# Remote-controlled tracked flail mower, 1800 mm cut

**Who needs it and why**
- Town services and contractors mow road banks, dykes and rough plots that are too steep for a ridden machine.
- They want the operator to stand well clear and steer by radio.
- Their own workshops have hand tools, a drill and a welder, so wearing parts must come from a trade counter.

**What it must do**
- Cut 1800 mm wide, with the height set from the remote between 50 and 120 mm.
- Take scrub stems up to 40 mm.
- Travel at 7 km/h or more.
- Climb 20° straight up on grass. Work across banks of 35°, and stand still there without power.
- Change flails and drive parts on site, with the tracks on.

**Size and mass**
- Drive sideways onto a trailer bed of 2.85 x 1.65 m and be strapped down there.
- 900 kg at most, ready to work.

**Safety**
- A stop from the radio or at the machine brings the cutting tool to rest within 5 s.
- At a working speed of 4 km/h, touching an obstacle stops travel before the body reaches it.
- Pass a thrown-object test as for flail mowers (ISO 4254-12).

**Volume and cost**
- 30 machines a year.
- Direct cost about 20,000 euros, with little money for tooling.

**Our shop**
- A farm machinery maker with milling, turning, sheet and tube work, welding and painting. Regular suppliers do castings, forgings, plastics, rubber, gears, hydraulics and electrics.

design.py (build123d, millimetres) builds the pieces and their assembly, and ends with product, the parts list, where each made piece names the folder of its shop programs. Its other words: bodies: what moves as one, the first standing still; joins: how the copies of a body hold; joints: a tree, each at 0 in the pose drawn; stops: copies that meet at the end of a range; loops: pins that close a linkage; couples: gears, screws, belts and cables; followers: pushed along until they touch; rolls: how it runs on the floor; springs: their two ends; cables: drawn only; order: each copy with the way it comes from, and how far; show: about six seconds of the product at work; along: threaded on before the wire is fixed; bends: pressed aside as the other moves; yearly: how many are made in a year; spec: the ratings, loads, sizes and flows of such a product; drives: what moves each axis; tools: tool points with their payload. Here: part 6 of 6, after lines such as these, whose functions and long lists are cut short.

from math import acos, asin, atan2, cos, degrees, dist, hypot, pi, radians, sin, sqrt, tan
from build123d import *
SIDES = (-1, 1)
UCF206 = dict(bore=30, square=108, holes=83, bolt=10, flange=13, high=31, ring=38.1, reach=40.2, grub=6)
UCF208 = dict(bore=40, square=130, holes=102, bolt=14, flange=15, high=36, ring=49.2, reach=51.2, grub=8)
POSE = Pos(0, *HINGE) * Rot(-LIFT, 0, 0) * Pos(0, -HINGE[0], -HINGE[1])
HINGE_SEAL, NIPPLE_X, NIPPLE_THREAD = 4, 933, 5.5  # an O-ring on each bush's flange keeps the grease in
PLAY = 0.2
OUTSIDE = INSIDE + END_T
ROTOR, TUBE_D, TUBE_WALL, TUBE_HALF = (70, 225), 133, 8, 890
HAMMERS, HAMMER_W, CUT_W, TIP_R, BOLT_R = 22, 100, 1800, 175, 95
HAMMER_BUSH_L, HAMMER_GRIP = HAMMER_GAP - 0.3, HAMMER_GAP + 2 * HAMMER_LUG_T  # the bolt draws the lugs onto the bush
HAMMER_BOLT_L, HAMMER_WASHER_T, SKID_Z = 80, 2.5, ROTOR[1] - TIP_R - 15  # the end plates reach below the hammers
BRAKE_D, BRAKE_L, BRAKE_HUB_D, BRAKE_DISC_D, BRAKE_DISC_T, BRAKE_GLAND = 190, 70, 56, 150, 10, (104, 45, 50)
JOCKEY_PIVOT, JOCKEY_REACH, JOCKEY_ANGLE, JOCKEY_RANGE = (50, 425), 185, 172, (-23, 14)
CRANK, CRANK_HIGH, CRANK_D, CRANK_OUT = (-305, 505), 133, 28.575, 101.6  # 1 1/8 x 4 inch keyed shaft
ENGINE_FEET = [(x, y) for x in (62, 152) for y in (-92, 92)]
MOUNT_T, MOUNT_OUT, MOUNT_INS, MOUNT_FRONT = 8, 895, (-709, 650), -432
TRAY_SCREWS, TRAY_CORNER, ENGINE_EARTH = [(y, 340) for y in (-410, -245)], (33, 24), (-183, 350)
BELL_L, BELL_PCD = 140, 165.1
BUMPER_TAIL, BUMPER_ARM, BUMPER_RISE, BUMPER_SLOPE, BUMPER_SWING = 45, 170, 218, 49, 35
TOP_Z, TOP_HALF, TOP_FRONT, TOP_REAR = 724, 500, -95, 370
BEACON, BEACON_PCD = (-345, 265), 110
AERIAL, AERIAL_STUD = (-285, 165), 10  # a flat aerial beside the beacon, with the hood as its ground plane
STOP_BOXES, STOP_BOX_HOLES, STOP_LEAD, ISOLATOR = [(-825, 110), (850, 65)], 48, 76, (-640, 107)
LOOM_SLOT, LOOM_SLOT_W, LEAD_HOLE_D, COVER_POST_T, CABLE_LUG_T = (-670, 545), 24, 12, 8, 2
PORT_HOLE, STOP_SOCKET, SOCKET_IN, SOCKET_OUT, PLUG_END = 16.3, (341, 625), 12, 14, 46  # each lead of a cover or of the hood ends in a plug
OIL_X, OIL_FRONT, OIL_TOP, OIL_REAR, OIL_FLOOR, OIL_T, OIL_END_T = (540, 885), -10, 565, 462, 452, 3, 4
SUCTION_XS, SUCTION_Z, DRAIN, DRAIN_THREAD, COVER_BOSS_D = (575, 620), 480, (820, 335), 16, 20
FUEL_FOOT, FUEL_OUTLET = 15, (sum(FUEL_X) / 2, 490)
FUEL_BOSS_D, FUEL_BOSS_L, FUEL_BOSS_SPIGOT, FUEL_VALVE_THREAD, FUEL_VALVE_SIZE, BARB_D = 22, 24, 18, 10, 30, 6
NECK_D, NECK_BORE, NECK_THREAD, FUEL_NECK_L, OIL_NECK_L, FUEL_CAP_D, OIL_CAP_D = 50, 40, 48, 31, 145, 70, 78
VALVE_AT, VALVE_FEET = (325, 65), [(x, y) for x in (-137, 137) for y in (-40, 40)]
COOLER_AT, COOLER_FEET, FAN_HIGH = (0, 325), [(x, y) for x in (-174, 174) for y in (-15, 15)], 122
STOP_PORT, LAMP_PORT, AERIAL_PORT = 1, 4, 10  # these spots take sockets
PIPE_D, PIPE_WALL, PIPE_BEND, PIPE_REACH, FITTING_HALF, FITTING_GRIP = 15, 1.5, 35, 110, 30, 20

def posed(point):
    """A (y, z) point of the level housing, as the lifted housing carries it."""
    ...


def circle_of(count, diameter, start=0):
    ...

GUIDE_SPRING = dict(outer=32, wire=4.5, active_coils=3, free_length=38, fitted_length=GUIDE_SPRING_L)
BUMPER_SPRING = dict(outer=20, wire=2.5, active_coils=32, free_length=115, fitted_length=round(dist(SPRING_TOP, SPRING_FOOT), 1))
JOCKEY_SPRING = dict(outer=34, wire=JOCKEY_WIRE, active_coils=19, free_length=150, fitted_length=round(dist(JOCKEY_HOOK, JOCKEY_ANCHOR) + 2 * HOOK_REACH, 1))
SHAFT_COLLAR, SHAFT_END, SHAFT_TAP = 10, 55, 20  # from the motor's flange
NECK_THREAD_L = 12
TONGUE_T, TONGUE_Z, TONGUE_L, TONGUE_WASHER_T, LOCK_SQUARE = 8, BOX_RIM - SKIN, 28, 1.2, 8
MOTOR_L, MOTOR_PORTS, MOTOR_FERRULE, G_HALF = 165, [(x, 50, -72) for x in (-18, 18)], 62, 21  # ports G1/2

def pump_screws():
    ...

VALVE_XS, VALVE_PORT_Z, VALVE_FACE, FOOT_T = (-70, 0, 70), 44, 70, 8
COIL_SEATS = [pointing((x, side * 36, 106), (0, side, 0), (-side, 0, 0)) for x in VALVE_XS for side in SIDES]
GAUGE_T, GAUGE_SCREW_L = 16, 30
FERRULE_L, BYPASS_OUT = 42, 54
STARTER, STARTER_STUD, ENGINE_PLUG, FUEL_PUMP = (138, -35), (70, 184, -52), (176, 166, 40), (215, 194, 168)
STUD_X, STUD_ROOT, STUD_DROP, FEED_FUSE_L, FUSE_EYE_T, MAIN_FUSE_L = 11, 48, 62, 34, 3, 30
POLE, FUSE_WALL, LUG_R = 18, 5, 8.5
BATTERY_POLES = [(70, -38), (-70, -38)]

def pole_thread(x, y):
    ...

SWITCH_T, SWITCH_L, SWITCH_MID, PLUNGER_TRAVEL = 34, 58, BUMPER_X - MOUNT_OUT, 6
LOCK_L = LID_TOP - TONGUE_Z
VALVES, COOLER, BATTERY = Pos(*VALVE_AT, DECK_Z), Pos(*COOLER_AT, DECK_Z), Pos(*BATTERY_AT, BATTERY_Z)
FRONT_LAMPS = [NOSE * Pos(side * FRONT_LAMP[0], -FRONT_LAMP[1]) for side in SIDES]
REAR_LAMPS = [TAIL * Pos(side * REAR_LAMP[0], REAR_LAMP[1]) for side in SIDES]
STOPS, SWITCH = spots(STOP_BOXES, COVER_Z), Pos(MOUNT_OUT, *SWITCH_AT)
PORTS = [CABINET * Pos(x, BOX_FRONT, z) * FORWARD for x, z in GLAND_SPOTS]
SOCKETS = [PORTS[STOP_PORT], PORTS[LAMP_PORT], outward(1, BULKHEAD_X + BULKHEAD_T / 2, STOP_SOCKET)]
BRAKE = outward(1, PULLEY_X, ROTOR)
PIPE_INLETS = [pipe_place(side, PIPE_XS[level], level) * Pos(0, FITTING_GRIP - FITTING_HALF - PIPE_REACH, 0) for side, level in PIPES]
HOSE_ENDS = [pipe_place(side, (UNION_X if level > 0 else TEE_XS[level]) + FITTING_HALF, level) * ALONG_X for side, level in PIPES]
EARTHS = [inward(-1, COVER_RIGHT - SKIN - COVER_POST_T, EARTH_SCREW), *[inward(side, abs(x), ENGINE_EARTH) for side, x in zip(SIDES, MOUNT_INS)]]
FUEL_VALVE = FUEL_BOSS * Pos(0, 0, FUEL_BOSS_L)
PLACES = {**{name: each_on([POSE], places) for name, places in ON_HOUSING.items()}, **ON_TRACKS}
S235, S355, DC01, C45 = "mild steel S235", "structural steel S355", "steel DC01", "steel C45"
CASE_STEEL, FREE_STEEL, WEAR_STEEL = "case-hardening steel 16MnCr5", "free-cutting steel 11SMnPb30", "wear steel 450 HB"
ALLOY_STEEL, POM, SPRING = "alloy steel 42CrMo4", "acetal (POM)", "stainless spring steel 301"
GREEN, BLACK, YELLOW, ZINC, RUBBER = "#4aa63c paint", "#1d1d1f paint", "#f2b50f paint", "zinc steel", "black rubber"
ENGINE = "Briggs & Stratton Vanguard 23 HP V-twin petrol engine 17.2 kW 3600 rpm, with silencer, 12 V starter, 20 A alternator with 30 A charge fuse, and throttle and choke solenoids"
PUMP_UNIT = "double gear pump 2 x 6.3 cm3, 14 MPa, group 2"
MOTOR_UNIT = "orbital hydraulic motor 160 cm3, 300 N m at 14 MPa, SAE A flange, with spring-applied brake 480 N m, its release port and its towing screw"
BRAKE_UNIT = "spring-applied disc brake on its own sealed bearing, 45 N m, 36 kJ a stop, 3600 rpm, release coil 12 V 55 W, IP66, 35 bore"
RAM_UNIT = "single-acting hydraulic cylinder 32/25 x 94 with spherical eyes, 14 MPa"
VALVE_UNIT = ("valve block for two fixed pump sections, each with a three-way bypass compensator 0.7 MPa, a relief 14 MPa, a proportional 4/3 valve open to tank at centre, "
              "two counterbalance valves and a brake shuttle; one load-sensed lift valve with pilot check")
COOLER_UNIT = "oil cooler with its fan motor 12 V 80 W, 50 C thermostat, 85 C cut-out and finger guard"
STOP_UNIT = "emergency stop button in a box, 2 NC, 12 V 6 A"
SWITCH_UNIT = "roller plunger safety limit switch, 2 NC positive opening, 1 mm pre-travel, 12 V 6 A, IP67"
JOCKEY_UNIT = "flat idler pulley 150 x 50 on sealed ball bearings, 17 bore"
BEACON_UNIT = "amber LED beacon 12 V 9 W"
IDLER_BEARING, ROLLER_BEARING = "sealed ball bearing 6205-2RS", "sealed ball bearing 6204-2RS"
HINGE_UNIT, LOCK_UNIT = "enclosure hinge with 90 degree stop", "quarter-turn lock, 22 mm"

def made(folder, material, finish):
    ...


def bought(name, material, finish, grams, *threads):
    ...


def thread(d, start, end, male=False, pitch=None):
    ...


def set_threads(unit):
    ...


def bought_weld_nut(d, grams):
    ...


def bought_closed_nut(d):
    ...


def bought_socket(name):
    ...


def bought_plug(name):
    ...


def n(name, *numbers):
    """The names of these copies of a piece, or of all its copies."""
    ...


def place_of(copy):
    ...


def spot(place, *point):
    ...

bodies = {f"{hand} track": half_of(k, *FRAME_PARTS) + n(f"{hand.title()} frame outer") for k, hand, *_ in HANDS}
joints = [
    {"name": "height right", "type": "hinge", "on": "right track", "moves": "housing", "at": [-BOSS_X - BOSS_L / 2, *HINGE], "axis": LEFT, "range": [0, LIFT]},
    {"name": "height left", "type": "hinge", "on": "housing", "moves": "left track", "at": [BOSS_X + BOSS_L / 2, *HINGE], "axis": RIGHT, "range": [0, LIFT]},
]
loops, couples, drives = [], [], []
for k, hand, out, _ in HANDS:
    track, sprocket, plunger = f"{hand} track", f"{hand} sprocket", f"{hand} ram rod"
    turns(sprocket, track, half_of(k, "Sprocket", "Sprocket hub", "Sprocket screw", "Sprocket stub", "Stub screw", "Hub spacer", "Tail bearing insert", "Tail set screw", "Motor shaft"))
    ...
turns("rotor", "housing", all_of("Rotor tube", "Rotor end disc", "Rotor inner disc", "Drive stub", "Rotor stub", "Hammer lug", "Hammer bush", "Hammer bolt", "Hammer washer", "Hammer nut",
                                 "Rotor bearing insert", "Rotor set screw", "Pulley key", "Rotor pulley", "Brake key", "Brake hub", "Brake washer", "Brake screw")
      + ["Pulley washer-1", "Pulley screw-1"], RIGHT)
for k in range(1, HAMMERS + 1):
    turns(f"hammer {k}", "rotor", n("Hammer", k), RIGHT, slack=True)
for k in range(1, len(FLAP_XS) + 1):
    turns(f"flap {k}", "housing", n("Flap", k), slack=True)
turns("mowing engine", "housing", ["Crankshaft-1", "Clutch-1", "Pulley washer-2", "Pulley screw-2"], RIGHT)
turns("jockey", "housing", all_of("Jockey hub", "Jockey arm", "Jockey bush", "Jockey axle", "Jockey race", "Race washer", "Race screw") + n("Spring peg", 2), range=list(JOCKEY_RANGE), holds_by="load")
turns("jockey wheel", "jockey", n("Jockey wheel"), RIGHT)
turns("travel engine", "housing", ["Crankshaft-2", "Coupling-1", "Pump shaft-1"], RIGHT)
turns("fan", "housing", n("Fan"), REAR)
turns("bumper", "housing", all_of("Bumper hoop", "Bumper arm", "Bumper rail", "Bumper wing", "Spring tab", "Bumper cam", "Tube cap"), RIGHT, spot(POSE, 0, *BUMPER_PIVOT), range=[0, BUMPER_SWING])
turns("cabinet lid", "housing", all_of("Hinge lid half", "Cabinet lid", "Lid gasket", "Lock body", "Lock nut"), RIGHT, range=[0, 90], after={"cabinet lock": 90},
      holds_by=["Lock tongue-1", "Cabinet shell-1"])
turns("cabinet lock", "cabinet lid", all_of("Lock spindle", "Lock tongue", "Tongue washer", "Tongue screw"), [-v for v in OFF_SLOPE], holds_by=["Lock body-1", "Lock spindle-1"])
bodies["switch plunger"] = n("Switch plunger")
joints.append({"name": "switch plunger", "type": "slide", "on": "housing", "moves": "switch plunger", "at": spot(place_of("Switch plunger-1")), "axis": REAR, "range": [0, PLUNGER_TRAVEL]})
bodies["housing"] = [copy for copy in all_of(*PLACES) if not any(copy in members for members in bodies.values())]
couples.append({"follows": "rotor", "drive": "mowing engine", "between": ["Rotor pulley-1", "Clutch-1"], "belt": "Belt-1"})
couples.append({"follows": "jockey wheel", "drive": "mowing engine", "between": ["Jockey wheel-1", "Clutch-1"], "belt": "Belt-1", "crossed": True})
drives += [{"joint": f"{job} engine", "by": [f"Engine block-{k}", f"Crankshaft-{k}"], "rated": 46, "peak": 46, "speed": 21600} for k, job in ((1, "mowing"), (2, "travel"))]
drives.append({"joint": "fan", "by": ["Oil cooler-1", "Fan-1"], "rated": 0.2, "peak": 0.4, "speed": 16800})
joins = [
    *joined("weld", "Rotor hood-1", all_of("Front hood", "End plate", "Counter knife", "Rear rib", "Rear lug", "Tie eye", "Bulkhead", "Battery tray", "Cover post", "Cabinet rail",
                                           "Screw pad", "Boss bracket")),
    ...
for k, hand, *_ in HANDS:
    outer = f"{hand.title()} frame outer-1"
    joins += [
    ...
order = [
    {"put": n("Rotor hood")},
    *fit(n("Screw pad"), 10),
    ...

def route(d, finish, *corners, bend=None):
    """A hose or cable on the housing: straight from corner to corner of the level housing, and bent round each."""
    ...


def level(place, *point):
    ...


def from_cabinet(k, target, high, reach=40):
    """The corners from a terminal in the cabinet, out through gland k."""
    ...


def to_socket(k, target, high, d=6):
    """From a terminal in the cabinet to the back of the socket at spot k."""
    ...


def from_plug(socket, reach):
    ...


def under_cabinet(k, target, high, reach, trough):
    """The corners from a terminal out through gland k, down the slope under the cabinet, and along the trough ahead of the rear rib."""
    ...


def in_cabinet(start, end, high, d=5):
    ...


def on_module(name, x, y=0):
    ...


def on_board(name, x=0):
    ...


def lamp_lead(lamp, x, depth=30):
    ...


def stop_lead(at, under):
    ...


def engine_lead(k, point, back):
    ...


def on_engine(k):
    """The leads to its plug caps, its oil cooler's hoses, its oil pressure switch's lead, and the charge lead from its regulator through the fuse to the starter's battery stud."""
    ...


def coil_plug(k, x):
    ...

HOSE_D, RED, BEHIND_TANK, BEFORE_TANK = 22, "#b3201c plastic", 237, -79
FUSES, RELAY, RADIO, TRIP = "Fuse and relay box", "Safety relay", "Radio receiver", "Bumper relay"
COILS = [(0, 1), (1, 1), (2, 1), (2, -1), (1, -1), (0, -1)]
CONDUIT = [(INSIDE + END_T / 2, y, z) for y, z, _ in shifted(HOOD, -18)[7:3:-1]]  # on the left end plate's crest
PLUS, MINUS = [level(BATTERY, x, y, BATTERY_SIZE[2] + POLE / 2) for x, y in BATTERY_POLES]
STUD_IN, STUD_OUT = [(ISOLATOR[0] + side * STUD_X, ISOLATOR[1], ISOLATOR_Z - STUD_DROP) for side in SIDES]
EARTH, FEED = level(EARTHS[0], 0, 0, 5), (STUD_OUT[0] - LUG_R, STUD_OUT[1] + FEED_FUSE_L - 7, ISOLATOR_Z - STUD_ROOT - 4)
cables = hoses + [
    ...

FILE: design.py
    route(10, RUBBER, (MINUS[0] - POLE / 2, *MINUS[1:]), (EARTH[0] + 4, 12, MINUS[2]), (EARTH[0] + 4, EARTH[1], 580), (EARTH[0], EARTH[1], EARTH[2] + 8)),
    route(4, "copper", level(EARTHS[1], 0, 0, 2)[:2] + (ENGINE_EARTH[1] + 8,), (MOUNT_INS[0] + 2, ENGINE_EARTH[0], 386), *engine_lead(0, (150, 110, -119), (12, 12, 0))),
    route(4, "copper", level(EARTHS[2], 0, 0, 2)[:2] + (ENGINE_EARTH[1] + 8,), (MOUNT_INS[1] - 2, ENGINE_EARTH[0], 386), *engine_lead(1, (56, 110, -119), (-12, 12, 0))),
    route(10, RED, STUD_OUT, (*STUD_OUT[:2], 480), (STUD_OUT[0], -20, 452), (STUD_OUT[0], -116, 408), *engine_lead(0, STARTER_STUD, (0, 0, -45))),
    route(10, RED, *engine_lead(0, Vector(STARTER_STUD) + (0, -12, 0), (0, 0, -62))[::-1], (-600, -136, 391), (-535, BEFORE_TANK, 418), (530, BEFORE_TANK, 418), (610, -132, 390),
          *engine_lead(1, STARTER_STUD, (0, 0, -63))),
    route(8, RUBBER, *from_cabinet(0, on_module(FUSES, -32, 10), 122, 25), (EARTH[0] + 4, 130, 520), (EARTH[0], EARTH[1] + 8, EARTH[2] - 4)),
    to_socket(STOP_PORT, on_module(RELAY, -20), 135),
    route(6, RUBBER, *from_plug(SOCKETS[0], 18), *stop_lead(STOP_BOXES[0], 630)),
    route(8, RED, *from_cabinet(2, on_module(FUSES, -4, 14), 124, 105), (-690, *FEED[1:]), FEED),
    route(8, RUBBER, *from_cabinet(3, on_module(FUSES, 10, 6), 122, 30), (LOOM_SLOT[0], 120, 530), (LOOM_SLOT[0], 0, LOOM_SLOT[1]), (LOOM_SLOT[0], -108, LOOM_SLOT[1]),
          *engine_lead(0, ENGINE_PLUG, (0, 31, 0))),
    to_socket(LAMP_PORT, on_module(FUSES, 32, -14), 112),
    route(6, RUBBER, *from_plug(SOCKETS[1], 45), (-680, 156, 612), (-570, 156, 612), (-514, 250, 650), (-514, 262, 734), (-440, 280, 734), (BEACON[0] - 46, BEACON[1] + 8, 734)),
    route(8, RUBBER, *from_cabinet(5, on_module(FUSES, 24, 20), 142, 68), (-570, 163, 590), (-478, 228, 636), (500, 228, 636), (522, 170, 630), (522, -50, 578), (640, -60, 575),
          (760, -108, 560), *engine_lead(1, ENGINE_PLUG, (0, 31, 0))),
    route(6, RUBBER, *from_cabinet(6, on_module(RELAY, 20), 190, 54), (-565, 178, 584), (-482, 238, 646), (380, 238, 646), *[level(SOCKETS[2], 0, 0, -z) for z in (70, SOCKET_IN)]),
    route(6, RUBBER, *from_plug(SOCKETS[2], 40), (700, STOP_SOCKET[0], 645), (STOP_BOXES[1][0], STOP_SOCKET[0], 630), *stop_lead(STOP_BOXES[1], 630)),
    route(6, RUBBER, *from_cabinet(7, on_module(FUSES, 34, 4), 117, 42), (-560, 188, 576), (-484, 247, 634), (-120, 247, 634), level(COOLER, -70, -76, FAN_HIGH + 12), level(COOLER, -33, -72, FAN_HIGH + 12)),
    route(8, RUBBER, *from_cabinet(8, on_board("coils"), 115, 33), (-531, 196, 564), (-484, 238, 622), (-400, 238, 636), (150, 238, 636), (200, 238, 614), (VALVE_AT[0] + VALVE_XS[0], 225, 612), level(VALVES, VALVE_XS[0], 76, 148), bend=28),
    *[route(6, RUBBER, coil_plug(k, 7), (*coil_plug(k, 7)[:2], 648), (*coil_plug(k + 1, -7)[:2], 648), coil_plug(k + 1, -7)) for k in range(len(COILS) - 1)],
    route(5, RUBBER, *from_cabinet(9, on_module(FUSES, 20, -22), 180, 45), (-560, 140, 598), (-478, 110, 585), (-478, -80, 570), (FUEL_OUTLET[0], -105, 570),
          level(FUEL_VALVE, 0, FUEL_VALVE_SIZE / 2 + 36, FUEL_VALVE_SIZE / 2)),
    to_socket(AERIAL_PORT, on_module(RADIO, -28), 180, 5),
    route(5, RUBBER, *from_plug(PORTS[AERIAL_PORT], 38), (-520, 262, 630), (-450, 264, 655), (AERIAL[0], 240, TOP_Z - 8), (AERIAL[0], AERIAL[1] + 6, TOP_Z - 8)),
    route(7, RUBBER, *under_cabinet(11, on_module(FUSES, -8), 145, 27, (465, 302)), (OIL_X[0] - 60, 470, 326), (OIL_X[0], 481, 312.5), (OUTSIDE + 15, 481, 312.5), (OUTSIDE + 15, 300, 290),
          *[level(BRAKE, BRAKE_GLAND[0] + back, *BRAKE_GLAND[1:]) for back in (50, 0)]),
    route(10, RUBBER, *under_cabinet(12, on_module(TRIP, 8, -12), 160, 38, (455, 300)), (OIL_X[0] - 40, 470, 314), (CONDUIT[0][0], 470, 314), *CONDUIT,
          *[level(SWITCH, SWITCH_T / 2, SWITCH_L + back, 0) for back in (27, 14)]),
    *on_engine(0), *on_engine(1),
    route(4, RUBBER, (BEACON[0] + 3, BEACON[1] - 4, TOP_Z), (BEACON[0] + 3, BEACON[1] - 4, 702), (BEACON[0], 230, 715), (-390, -78, 715), *lamp_lead(FRONT_LAMPS[0], -2.5, 36)),
    route(4, RUBBER, (BEACON[0] + 3, BEACON[1] + 4, TOP_Z), (BEACON[0] + 3, BEACON[1] + 4, 700), (-470, 370, 700), *lamp_lead(REAR_LAMPS[0], -2.5)),
    *[route(4, RUBBER, *lamp_lead(right, 2.5)[::-1], *lamp_lead(left, 0)) for right, left in (FRONT_LAMPS, REAR_LAMPS)],
    in_cabinet(on_module(FUSES, -12, 20), on_module(RELAY, -6, 0), 128),
    in_cabinet(on_module(RELAY, 0, 20), on_module(RADIO, 0), 128),
    in_cabinet(on_module(RELAY, 32, 12), on_board("supply"), 128),
    in_cabinet(on_module(RADIO, 28), on_board("radio"), 100),
    in_cabinet(on_board("engines"), on_module(FUSES, 4, -22), 150, 8),
    in_cabinet(on_module(FUSES, -28, -4), on_module(TRIP, -8, -14), 156),
    in_cabinet(on_module(RADIO, 14, 16), on_module(TRIP, -8, 14), 128),
    in_cabinet(on_module(TRIP, 24), on_board("coils", 20), 120),
]

# The steel lines across the rear: four to the track motors, one to each ram
flows = [{"of": "hydraulic oil", "bar": 140, "in": spot(POSE * inlet, 0, 3 - FITTING_HALF, 0), "out": spot(POSE * end, 0, 0, FERRULE_L - 3), "bore": 9}
         for inlet, end in zip(PIPE_INLETS, HOSE_ENDS)]
flows += [{"of": "hydraulic oil", "bar": 140, "in": spot(place_of("Lift tee-1"), 0, FITTING_HALF - 3, 0), "out": spot(union, side * (FITTING_HALF - 3), 0, 0), "bore": 5}
          for side, union in zip(SIDES, PLACES["Lift union"])]

product = {
    "name": "Remote-controlled tracked flail mower, 1800 mm",
    "yearly": 30,
    "pieces": {
        "Rotor hood": made("rotor_hood", S355, GREEN),
        "Front hood": made("front_hood", S355, GREEN),
        "End plate": made("end_plate", S355, GREEN),
        "Brake stay": made("brake_stay", S355, GREEN),
        "Ram rib": made("ram_rib", S355, GREEN),
        "Counter knife": made("counter_knife", WEAR_STEEL, GREEN),
        "Wear liner": made("wear_liner", WEAR_STEEL, GREEN),
        "Eye pad": made("eye_pad", S355, GREEN),
        "Screw pad": made("screw_pad", S235, GREEN),
        "Rod hanger": made("rod_hanger", S235, GREEN),
        "Rear rib": made("rear_rib", S235, GREEN),
        "Rear lug": made("rear_lug", S235, GREEN),
        "Tie eye": made("tie_eye", S235, GREEN),
        "Outer cheek": made("outer_cheek", S235, GREEN),
        "Inner cheek": made("inner_cheek", S235, GREEN),
        "Bumper stop": made("bumper_stop", FREE_STEEL, ZINC),
        "Bulkhead": made("bulkhead", S235, GREEN),
        "Isolator shelf": made("isolator_shelf", S235, GREEN),
        "Deck": made("deck", S235, GREEN),
        "Battery tray": made("battery_tray", S235, GREEN),
        "Cover post": made("cover_post", S235, GREEN),
        "Cabinet rail": made("cabinet_rail", S235, GREEN),
        "Right pipe post": made("right_pipe_post", S235, GREEN),
        "Left pipe post": made("left_pipe_post", S235, GREEN),
        "Lift pipe post": made("lift_pipe_post", S235, GREEN),
        "Hinge boss": made("hinge_boss", S355, GREEN),
        "Boss bracket": made("boss_bracket", S355, GREEN),
        "Ram top pin": made("ram_top_pin", S355, GREEN),
        "Top pin washer": made("pin_washer", S235, ZINC),
        "Guide pin": made("guide_pin", S355, GREEN),
        "Guide shim": made("guide_shim", DC01, ZINC),
        "Guide pad": made("guide_pad", POM, "white plastic"),
        "Spring seat": made("spring_seat", S235, ZINC),
        "Guide spring": made("guide_spring", SPRING, "stainless steel"),
        "Spring cap": made("spring_cap", S235, ZINC),
        "Flap rod": made("flap_rod", S235, BLACK),
        "Flap": made("flap", S235, "#77736b paint"),
        "Curtain": made("curtain", "rubber NR", RUBBER),
        "Curtain strip": made("curtain_strip", S235, GREEN),
        "Rotor tube": made("rotor_tube", S355, BLACK),
        "Rotor end disc": made("rotor_end_disc", S355, BLACK),
        "Rotor inner disc": made("rotor_inner_disc", S355, BLACK),
        "Drive stub": made("drive_stub", S355, BLACK),
        "Rotor stub": made("rotor_stub", S355, BLACK),
        "Hammer lug": made("hammer_lug", S355, BLACK),
        "Hammer bush": made("hammer_bush", CASE_STEEL, "blackened steel"),
        "Slot cover": made("slot_cover", S235, GREEN),
        "Rotor pulley": made("rotor_pulley", C45, "blackened steel"),
        "Pulley washer": made("pulley_washer", S235, ZINC),
        "Brake washer": made("pulley_washer", S235, ZINC),
        "Case back": made("case_back", S235, GREEN),
        "Case floor": made("case_floor", DC01, GREEN),
        "Case post": made("case_post", S235, GREEN),
        "Lower post": made("lower_post", S235, GREEN),
        "Case stay": made("case_stay", DC01, GREEN),
        "Case hatch": made("case_hatch", DC01, GREEN),
        "Jockey arm": made("jockey_arm", S235, BLACK),
        "Jockey hub": made("jockey_hub", S235, BLACK),
        "Jockey axle": made("jockey_axle", S355, BLACK),
        "Jockey sleeve": made("jockey_sleeve", FREE_STEEL, ZINC),
        "Jockey spring": made("jockey_spring", "spring steel", ZINC),
        "Spring peg": made("spring_peg", S235, BLACK),
        "Race washer": made("pin_washer", S235, ZINC),
        "Tray shim": made("tray_shim", DC01, ZINC),
        "Case band": made("case_band", DC01, GREEN),
        "Case side": made("case_side", DC01, GREEN),
        "Lower band": made("lower_band", DC01, GREEN),
        "Lower side": made("lower_side", DC01, GREEN),
        "Right tray": made("right_tray", S235, GREEN),
        "Left tray": made("left_tray", S235, GREEN),
        "Bumper hoop": made("bumper_hoop", S235, YELLOW),
        "Bumper arm": made("bumper_arm", S235, YELLOW),
        "Bumper rail": made("bumper_rail", S235, YELLOW),
        "Bumper wing": made("bumper_wing", S235, YELLOW),
        "Spring tab": made("spring_tab", S235, YELLOW),
        "Bumper cam": made("bumper_cam", S235, YELLOW),
        "Tube cap": made("tube_cap", S235, YELLOW),
        "Bumper sleeve": made("bumper_sleeve", FREE_STEEL, ZINC),
        "Bumper spring": made("bumper_spring", SPRING, "stainless steel"),
        "Oil tank floor": made("oil_tank_floor", S235, GREEN),
        "Oil tank shell": made("oil_tank_shell", S235, GREEN),
        "Oil tank inner end": made("oil_tank_inner_end", S235, GREEN),
        "Oil tank outer end": made("oil_tank_outer_end", S235, GREEN),
        "Oil neck": made("oil_neck", S235, GREEN),
        "Suction pipe": made("suction_pipe", S235, GREEN),
        "Filter pad": made("filter_pad", S235, GREEN),
        "Drain boss": made("drain_boss", S235, GREEN),
        "Cover boss": made("cover_boss", S235, GREEN),
        "Fuel tub": made("fuel_tub", DC01, BLACK),
        "Fuel lid": made("fuel_lid", DC01, BLACK),
        "Fuel end": made("fuel_end", DC01, BLACK),
        "Fuel neck": made("fuel_neck", S235, BLACK),
        "Fuel pipe": made("fuel_pipe", S235, BLACK),
        "Spill collar": made("spill_collar", S235, BLACK),
        "Spill pipe": made("spill_pipe", S235, BLACK),
        "Fuel boss": made("fuel_boss", S235, BLACK),
        "Battery strap": made("battery_strap", S235, ZINC),
        "Strap pad": made("strap_pad", "rubber EPDM", RUBBER),
        "Cabinet shell": made("cabinet_shell", DC01, GREEN),
        "Cabinet side": made("cabinet_side", DC01, GREEN),
        "Blanking plate": made("blanking_plate", DC01, GREEN),
        "Plate gasket": made("plate_gasket", "rubber NBR", RUBBER),
        "Valve board": made("valve_board", "FR4", "#1f6b35 plastic"),
        "Cabinet lid": made("cabinet_lid", DC01, GREEN),
        "Lid gasket": made("lid_gasket", "foam", RUBBER),
        "Lock tongue": made("lock_tongue", S235, ZINC),
        "Pipe elbow": made("pipe_elbow", S235, ZINC),
        "Long elbow": made("long_elbow", S235, ZINC),
        "Motor pipe": made("motor_pipe", S235, ZINC),
        "Right lift pipe": made("right_lift_pipe", S235, ZINC),
        "Left lift pipe": made("left_lift_pipe", S235, ZINC),
        "Centre hood": made("centre_hood", DC01, GREEN),
        "Hood side": made("hood_side", DC01, GREEN),
        "Right nose cheek": made("right_nose_cheek", DC01, GREEN),
        "Left nose cheek": made("left_nose_cheek", DC01, GREEN),
        "Neck cheek": made("neck_cheek", DC01, GREEN),
        "Right cover": made("right_cover", DC01, GREEN),
        "Right cover side": made("right_cover_side", DC01, GREEN),
        "Left cover": made("left_cover", DC01, GREEN),
        "Left cover side": made("left_cover_side", DC01, GREEN),
        "Frame inner": made("frame_inner", S355, BLACK),
        "Right frame outer": made("right_frame_outer", S355, BLACK),
        "Left frame outer": made("left_frame_outer", S355, BLACK),
        "Tail plate": made("tail_plate", S355, BLACK),
        "Motor plate": made("motor_plate", S355, BLACK),
        "Frame web": made("frame_web", S355, BLACK),
        "Fork guide": made("fork_guide", S355, BLACK),
        "Abutment": made("abutment", S355, BLACK),
        "Hinge pin": made("hinge_pin", S355, BLACK),
        "Thrust ring": made("thrust_ring", S355, ZINC),

        "Hinge washer": made("hinge_washer", S235, ZINC),
        "Ram foot pin": made("ram_foot_pin", S355, BLACK),
        "Foot pin washer": made("pin_washer", S235, ZINC),
        "Guide plate": made("guide_plate", S355, BLACK),
        "Guide arm": made("guide_arm", S355, BLACK),
        "Fork cheek": made("fork_cheek", S355, BLACK),
        "Fork bridge": made("fork_bridge", S355, BLACK),
        "Idler": made("idler", S355, BLACK),
        "Idler hub": made("idler_hub", C45, BLACK),
        "Idler axle": made("idler_axle", C45, "blackened steel"),
        "Roller": made("roller", C45, BLACK),
        "Roller axle": made("roller_axle", C45, "blackened steel"),
        "Sprocket": made("sprocket", WEAR_STEEL, BLACK),
        "Sprocket hub": made("sprocket_hub", ALLOY_STEEL, BLACK),
        "Idler spacer": made("idler_spacer", S235, ZINC),
        "Sprocket stub": made("sprocket_stub", C45, ZINC),
        "Hub spacer": made("hub_spacer", S235, ZINC),
        "Top pin screw": {"bought": "ISO4017 M8x20"},
        "Foot pin screw": {"bought": "ISO4017 M8x20"},
        "Guide nut": {"bought": "ISO7040 M12"},
        "Rod screw": {"bought": "ISO4017 M6x16"},
        "Curtain bolt": {"bought": "ISO4017 M8x20"},
        "Hammer washer": {"bought": "ISO7089 M14"},
        "Jockey screw": {"bought": "ISO4017 M10x65"},
        "Race screw": {"bought": "ISO4017 M8x20"},
        "Hatch screw": {"bought": "ISO7045 M4x8"},
        "Hatch nut": {"bought": "CLINCH M4"},
        "Stub screw": {"bought": "ISO4762 M8x130"},
        "Hinge seal": {"bought": "ORING 62x4", "material": "rubber NBR"},
        "Hammer nut": {"bought": "ISO7040 M14"},
        "Rotor bearing bolt": {"bought": "ISO4017 M14x50"},
        "Rotor bearing nut": {"bought": "ISO7040 M14"},
        "Rotor set screw": {"bought": "ISO4026 M8x8"},
        "Tail set screw": {"bought": "ISO4026 M6x8"},
        "Pulley screw": {"bought": "ISO4017 M12x30"},
        "Brake screw": {"bought": "ISO4017 M12x30"},
        "Hinge screw": {"bought": "ISO4017 M12x30"},
        "Case back screw": {"bought": "ISO4017 M8x16"},
        "Case screw": {"bought": "ISO4017 M6x16"},
        "Band screw": {"bought": "ISO4762 M5x8"},
        "Engine screw": {"bought": "ISO4017 M10x25"},
        "Tray screw": {"bought": "ISO4017 M8x20"},
        "Bell screw": {"bought": "ISO4762 M8x30"},
        "Pump screw": {"bought": "ISO4762 M8x30"},
        "Bumper stop screw": {"bought": "ISO4762 M8x40"},
        "Liner screw": {"bought": "ISO4017 M8x16"},
        "Earth screw": {"bought": "ISO4017 M8x10"},
        "Pole screw": {"bought": "ISO4017 M6x12"},
        "Stud nut": {"bought": "ISO4032 M8"},
        "Bumper bolt": {"bought": "ISO4017 M8x60"},
        "Bumper nut": {"bought": "ISO7040 M8"},
        "Switch screw": {"bought": "ISO4762 M4x40"},
        "Drain plug": {"bought": "ISO4017 M16x20"},
        "Tank screw": {"bought": "ISO4762 M8x16"},
        "Foot screw": {"bought": "ISO4762 M6x8"},
        "Strap screw": {"bought": "ISO4762 M6x12"},
        "Unit screw": {"bought": "ISO4762 M6x16"},
        "Plate screw": {"bought": "ISO7045 M4x12"},
        "Cabinet screw": {"bought": "ISO4762 M6x12"},
        "Board screw": {"bought": "ISO7045 M3x6"},
        "Module screw": {"bought": "ISO7045 M4x12"},
        "Lid hinge screw": {"bought": "ISO4762 M5x10"},
        "Tongue screw": {"bought": "ISO4762 M5x10"},
        "Twin clamp screw": {"bought": "ISO4017 M8x40"},
        "Pipe clamp screw": {"bought": "ISO4017 M6x30"},
        "Lamp screw": {"bought": "ISO7045 M4x14"},
        "Lamp nut": {"bought": "ISO10511 M4"},
        "Cover screw": {"bought": "ISO4017 M6x12"},
        "Stop screw": {"bought": "ISO7045 M4x12"},
        "Isolator screw": {"bought": "ISO7045 M4x12"},
        "Tension screw": {"bought": "ISO4017 M20x150"},
        "Tension nut": {"bought": "ISO4032 M20"},
        "Prop screw": {"bought": "ISO4017 M16x40"},
        "Prop nut": {"bought": "ISO4032 M16"},
        "Idler screw": {"bought": "ISO4017 M10x30"},
        "Sprocket screw": {"bought": "ISO4017 M10x30"},
        "Axle screw": {"bought": "ISO10642 M10x25"},
        "Roller bolt": {"bought": "ISO4017 M12x140"},
        "Roller nut": {"bought": "ISO7040 M12"},
        "Tail bearing screw": {"bought": "ISO4017 M10x30"},
        "Motor screw": {"bought": "ISO4762 M12x30"},
        "Standoff": {"bought": "STANDOFF M3x10"},
        "Gland": {"bought": "GLAND M16"},
        "Band nut": {"bought": "CLINCH M5"},
        "Tray washer": {"bought": "ISO7089 M8"},
        "Hinge bush": bought("flanged oil-filled sintered bronze bush ISO 2795, 50 x 56 x 36", "sintered bronze", "bronze", 135),
        "Eye bolt": bought("eye bolt DIN 580 M12", "steel", ZINC, 180, thread(12, (0, 0, 0), (0, 0, -20.5), True)),
        "Rod washer": bought("wide washer ISO 7093 M6", "steel", ZINC, 3),
        "Bumper washer": bought("wide washer ISO 7093 M8", "steel", ZINC, 6),
        "Suction clip": bought("hose clip DIN 3017 20-32, on the end of the suction hose", "steel", ZINC, 22),
        "Petrol clip": bought("hose clip DIN 3017 8-12, on the end of the petrol hose", "steel", ZINC, 10),
        "Spill clip": bought("hose clip DIN 3017 10-16, on the end of the spill hose", "steel", ZINC, 12),
        "Roller washer": bought("wide washer ISO 7093 M12", "steel", ZINC, 22),
        "Hammer": bought("forged flail hammer 100 wide, 25.6 bore", "steel", BLACK, 830),
        "Hammer bolt": bought("flail bolt M14 x 80, grade 10.9, plain shank 57", "steel", ZINC, 120, thread(14, (0, 0, -HAMMER_GRIP), (0, 0, -HAMMER_BOLT_L), True)),
        "Grease nipple": bought("grease nipple DIN 71412 A M6", "steel", ZINC, 3, thread(6, (0, 0, 0), (0, 0, -NIPPLE_THREAD), True)),
        "Jockey bush": bought("wrapped PTFE-lined bush ISO 3547, 20 x 23 x 20", "phosphor bronze", "bronze", 15),
        "Jockey washer": bought("wide washer ISO 7093 M10", "steel", ZINC, 12),
        "Jockey race": bought(JOCKEY_UNIT, "bearing steel 100Cr6", "steel", 110),
        "Jockey wheel": bought(JOCKEY_UNIT, "steel", ZINC, 1300),
        "Roller shim": bought("shim washer 13 x 28 x 1", "steel", "steel", 4),
        "Thermometer": bought("dial thermometer 0-120 C, 52 mm, M16 stem", "steel", "stainless steel", 90, thread(DRAIN_THREAD, (0, 0, 0), (0, 0, -12), True)),
        "Fuel valve": bought("petrol shut-off solenoid valve 12 V 8 W, normally closed, sealed M12 inlet, two barbed 6 mm tails", "brass", "brass", 210,
                             thread(12, (0, 0, 0), (0, 0, -FUEL_VALVE_THREAD), True)),
        "Aerial": bought("low-profile aerial 868 MHz, IP67, M12 stud with gasket and right-angle coaxial lead", "ASA", "black plastic", 45, thread(12, (0, 0, 0), (0, 0, -AERIAL_STUD), True, 1)),
        "Aerial nut": bought("thin nut M12 x 1", "steel", ZINC, 4, thread(12, (0, 0, 0), (0, 0, 4), pitch=1)),
        "Rotor bearing housing": bought("flange bearing unit UCF208", "cast iron", "#2f5a86 paint", 1300),
        "Rotor bearing insert": bought("flange bearing unit UCF208", "steel", "steel", 620, *set_threads(UCF208)),
        "Tail bearing housing": bought("flange bearing unit UCF206", "cast iron", "#2f5a86 paint", 780),
        "Tail bearing insert": bought("flange bearing unit UCF206", "steel", "steel", 320, *set_threads(UCF206)),
        "Idler inner ring": bought(IDLER_BEARING, "bearing steel 100Cr6", "steel", 45),
        "Idler outer ring": bought(IDLER_BEARING, "bearing steel 100Cr6", "steel", 85),
        "Roller inner ring": bought(ROLLER_BEARING, "bearing steel 100Cr6", "steel", 35),
        "Roller outer ring": bought(ROLLER_BEARING, "bearing steel 100Cr6", "steel", 70),
        "Pulley key": bought("parallel key DIN 6885 A 10 x 8 x 28", "steel", "steel", 16),
        "Brake key": bought("parallel key DIN 6885 A 10 x 8 x 28", "steel", "steel", 16),
        "Brake hub": bought(BRAKE_UNIT, "steel", "steel", 1100),
        "Brake body": bought(BRAKE_UNIT, "steel", GREEN, 8400),
        "Clutch": bought("centrifugal clutch 17 kW with 3-groove SPA 140 pulley, 1 1/8 inch bore", "steel", "blackened steel", 6500),
        "Belt": bought("banded V-belt 3 x SPA 1482", "rubber", RUBBER, 670),
        "Engine block": bought(ENGINE, "aluminium", "#9a9c9e paint", 24000, *[thread(10, (x, y, -CRANK_HIGH), (x, y, 20 - CRANK_HIGH)) for x, y in ENGINE_FEET],
                               *[thread(8, (0, y, z), (22, y, z)) for y, z in circle_of(4, BELL_PCD, 45)]),
        "Crankshaft": bought(ENGINE, "steel", "steel", 4300, thread(12, (-CRANK_OUT, 0, 0), (30 - CRANK_OUT, 0, 0))),
        "Engine shroud": bought(ENGINE, "PA6-GF30", "#1b1b1d plastic", 5000),
        "Silencer": bought(ENGINE, "steel", "#2b2b30 paint", 4200),
        "Oil filter": bought(ENGINE, "steel", "#d9ad2b paint", 300),
        "Oil cap": bought(ENGINE, "PA6", "#e3b520 plastic", 20),
        "Oil switch": bought(ENGINE, "PA6", "#d0201c plastic", 25),
        "Plug cap": bought(ENGINE, "rubber", RUBBER, 10),
        "Dipstick": bought(ENGINE, "PA6", "#e3b520 plastic", 15),
        "Charge fuse": bought(ENGINE, "PA6", "#e8642c plastic", 25),
        "Coupling": bought("jaw coupling size 28, keyed bores 28.575 and 18", "steel", "steel", 1200),
        "Bell housing": bought("bell housing for a group 2 pump", "aluminium", BLACK, 1900, *[thread(8, (x, y, BELL_L), (x, y, BELL_L - 20)) for x, y in pump_screws()]),
        "Pump": bought(PUMP_UNIT, "aluminium", "aluminium", 4600),
        "Pump shaft": bought(PUMP_UNIT, "steel", "steel", 900),
        "Limit switch": bought(SWITCH_UNIT, "zinc", "#5673a8 paint", 180),
        "Switch plunger": bought(SWITCH_UNIT, "steel", "steel", 6),
        "Level gauge": bought("oil level gauge, 127 mm", "aluminium", "aluminium", 150),
        "Gauge screw": bought("banjo bolt M10 x 30 of the level gauge, with its seals", "steel", ZINC, 25, thread(10, (0, 0, -GAUGE_T), (0, 0, -GAUGE_SCREW_L), True)),
        "Drain seal": bought("sealing ring DIN 7603 A 16 x 22", "copper", "copper", 2),
        "Gauge nut": bought_weld_nut(10, 10),
        "Tail nut": bought_weld_nut(10, 10),
        "Strap nut": bought_weld_nut(6, 2),
        "Lid hinge nut": bought_closed_nut(5),
        "Plate nut": bought_closed_nut(4),
        "Module nut": bought_closed_nut(4),
        "Roller spacer": bought("support washer DIN 988 S 20 x 28", "steel", "steel", 5),
        "Tongue washer": bought("wide washer ISO 7093 M5", "steel", ZINC, 1.5),
        "Earth lug": bought("eye of a cable lug 35 mm2, M8", "copper", "copper", 3),
        "Stud lug": bought("eye of a cable lug 35 mm2, M8", "copper", "copper", 3),
        "Main fuse": bought("battery terminal fuse 200 A in an insulating cover", "PA6", "#b3201c plastic", 90),
        "Feed fuse": bought("bolt-on fuse 40 A in an insulating cover", "PA6", "black plastic", 15),
        "Lead grommet": bought("cable grommet for a 12 mm hole in 2 mm sheet", "rubber EPDM", RUBBER, 1),
        "Return filter": bought("tank-top return filter 10 micron, 60 L/min, bypass 0.17 MPa, with its flange O-ring and outlet tube", "aluminium", "aluminium", 800),
        "Breather cap": bought("filler breather cap M48 x 2", "steel", "chrome", 180, thread(NECK_THREAD, (0, 0, 0), (0, 0, NECK_THREAD_L))),
        "Fuel cap": bought("fuel cap M48 x 2 with NBR gasket and roll-over vent valve", "aluminium", "aluminium", 110, thread(NECK_THREAD, (0, 0, 0), (0, 0, NECK_THREAD_L))),
        "Valve block": bought(VALVE_UNIT, "aluminium", "aluminium", 11000, *[thread(20, spot(at), spot(at, 0, 0, -13), pitch=1) for at in COIL_SEATS]),
        "Valve coil": bought("proportional solenoid 12 V 1.8 A on a pole tube M20 x 1", "steel", "black plastic", 480, thread(20, (0, 0, 0), (0, 0, -10), True, 1)),
        "Oil cooler": bought(COOLER_UNIT, "aluminium", BLACK, 4600),
        "Fan": bought(COOLER_UNIT, "PA6-GF30", "black plastic", 250),
        "Battery": bought("lead-acid AGM battery U1, 12 V 32 Ah", "PP", "black plastic", 10500, *[thread(6, *pole_thread(x, y)) for x, y in BATTERY_POLES]),
        "Radio receiver": bought("radio remote-control receiver 868 MHz, 12 V 2 W, aerial socket, serial output, two stop contacts and a reset contact", "ABS", "dark grey plastic", 260),
        "Safety relay": bought("safety relay 12 V 2 W, two channels, contacts 2 x 16 A", "ABS", "yellow plastic", 240),
        "Bumper relay": bought("safety relay 12 V 2 W, two channels, contacts 3 x 6 A", "ABS", "yellow plastic", 220),
        "Fuse and relay box": bought("fuse and relay box 12 V: 7 blade fuses, 8 micro relays 20 A for each engine's ignition, starter, choke and throttle", "PA6", "black plastic", 380),
        "Gland nut": bought("gland lock nut M16 x 1.5", "PA6", "grey plastic", 2, thread(16, (0, 0, 0), (0, 0, 5), pitch=1.5)),
        "Socket": bought_socket("panel socket M12 x 1, 5 poles 4 A, keyed, IP67, M16 x 1.5 body"),
        "Plug": bought_plug("cable plug M12 x 1, 5 poles 4 A, keyed, IP67"),
        "Aerial socket": bought_socket("coaxial panel socket M12 x 1, 50 ohm, IP67, M16 x 1.5 body"),
        "Aerial plug": bought_plug("coaxial cable plug M12 x 1, 50 ohm, IP67"),
        "Hinge frame half": bought(HINGE_UNIT, "steel", GREEN, 110),
        "Hinge lid half": bought(HINGE_UNIT, "steel", GREEN, 30),
        "Lock body": bought(LOCK_UNIT, "zinc", "chrome", 32, thread(22, (0, 0, 0), (0, 0, PLAY - LOCK_L), True)),
        "Lock spindle": bought(LOCK_UNIT, "zinc", "chrome", 12, thread(5, (0, 0, PLAY - LOCK_L - TONGUE_T), (0, 0, 8 - LOCK_L))),
        "Lock nut": bought("thin nut M22 x 1.5", "steel", ZINC, 10, thread(22, (0, 0, 0), (0, 0, 5))),
        "Pipe tee": bought("cutting-ring tee 15L", "steel", ZINC, 230),
        "Pipe union": bought("cutting-ring union 15L", "steel", ZINC, 140),
        "Lift tee": bought("cutting-ring tee 10L", "steel", ZINC, 120),
        "Lift union": bought("cutting-ring union 10L", "steel", ZINC, 75),
        "Hose end": bought("standpipe hose end 15L, DN12", "steel", ZINC, 130),
        "Bypass valve": bought("two-way ball valve 15L with standpipe elbows", "steel", ZINC, 1150),
        "Twin clamp half": bought("half of a twin pipe clamp DIN 3015-3, group 2, 15 mm", "PP", "#14523f plastic", 14),
        "Twin clamp plate": bought("cover plate of a twin pipe clamp DIN 3015-3, group 2", "steel", ZINC, 34),
        "Pipe clamp": bought("pipe clamp DIN 3015-1, 10 mm", "PP", "#14523f plastic", 18),
        "Front lamp": bought("white LED lamp 12 V 3 W, IP67", "PC", "white plastic", 45),
        "Rear lamp": bought("red LED lamp 12 V 1 W, IP67", "PC", "#d0201c plastic", 22),
        "Beacon base": bought(BEACON_UNIT, "ABS", "black plastic", 220),
        "Beacon lens": bought(BEACON_UNIT, "PC", "#ff8510 plastic", 90),
        "Stop base": bought(STOP_UNIT, "PC", "black plastic", 80, *[thread(4, (x, y, 0), (x, y, 14)) for x, y in circle_of(2, STOP_BOX_HOLES)]),
        "Stop cover": bought(STOP_UNIT, "PC", "#f0bd1e plastic", 110),
        "Stop button": bought(STOP_UNIT, "PC", "#d0201c plastic", 45),
        "Isolator": bought("battery isolator switch 12 V 200 A", "PA6-GF30", "#d0201c plastic", 190,
                           *[thread(8, (side * STUD_X, 0, -STUD_ROOT), (side * STUD_X, 0, -STUD_DROP), True) for side in SIDES]),
        "Ram barrel": bought(RAM_UNIT, "steel", BLACK, 1300),
        "Ram rod": bought(RAM_UNIT, "steel", "chrome", 850),
        "Track motor": bought(MOTOR_UNIT, "cast iron", BLACK, 8600, *[thread(G_HALF, (x, y, z), (x, y - 16, z)) for x, y, z in MOTOR_PORTS]),
        "Motor hose end": bought("hose end DN12 with G1/2 swivel adapter", "steel", ZINC, 170, thread(G_HALF, (0, 0, 0), (0, 0, -12), True)),
        "Motor shaft": bought(MOTOR_UNIT, "steel", "steel", 800, thread(8, (0, 0, SHAFT_END), (0, 0, SHAFT_END - SHAFT_TAP))),
        "Track": bought("rubber track 200 x 72 x 43 with steel cords and cores", "rubber", "#2a2928 rubber", 29000),
    },
    "bodies": bodies,
    "joins": joins,
    "joints": joints,
    "loops": loops,
    "couples": couples,
    "drives": drives,
    "stops": [{"joint": "bumper", "at": 0, "between": ["Bumper arm-1", "Bumper stop-1"]},
              {"joint": "bumper", "at": BUMPER_SWING, "between": ["Bumper arm-1", "Bumper stop-2"]},
              *[{"joint": "jockey", "at": end, "between": ["Jockey arm-1", "Case post-2"]} for end in JOCKEY_RANGE],
              {"joint": "cabinet lid", "at": 90, "between": ["Cabinet lid-1", "Hinge frame half-1"]}],
    "followers": [{"joint": "switch plunger", "between": ["Switch plunger-1", "Bumper cam-1"], "toward": -1}],
    "bends": [["Belt-1", "Jockey wheel-1"]],
    "springs": [{"copy": copy, "from": ["housing", spot(place_of(copy))], "to": [body, spot(place_of(copy), 0, 0, spring["fitted_length"])]}
                for name, spring, body in (("Bumper spring", BUMPER_SPRING, "bumper"), ("Guide spring", GUIDE_SPRING, "housing"), ("Jockey spring", JOCKEY_SPRING, "jockey"))
                for copy in n(name)],
    "rolls": {"along": [0, -1, 0], "wheels": [["right sprocket", "Sprocket-1"], ["left sprocket", "Sprocket-2"]]},
    "tools": [{"on": "Rotor hood-1", "at": [0, posed(ROTOR)[0], posed(ROTOR)[1] - TIP_R], "payload_kg": 0}],
    "cables": cables,
    "order": order,
    "show": [
        {"move": {"height right": 8, "height left": 8, "mowing engine": 540, "travel engine": 540, "fan": 540}, "seconds": 1.5},
        {"move": {"roll": 900, "mowing engine": 2160, "travel engine": 2160, "fan": 2160}, "seconds": 3, "steady": True},
        {"move": {"height right": 0, "height left": 0, "bumper": 25, "mowing engine": 2520, "travel engine": 2520, "fan": 2520}, "seconds": 1.5},
    ],
    "spec": {"size": [2540, None, None], "grams": 780000, "volts": 12, "flows": flows,
             "loads": [{"joint": "right sprocket", "newton_metres": 300}, {"joint": "left sprocket", "newton_metres": 300}, {"joint": "rotor", "newton_metres": 58},
                       {"joint": "bumper", "newtons": 250}, {"in": "Motor pipe-1", "bar": 140}, {"in": "Left lift pipe-1", "bar": 140}]},
}
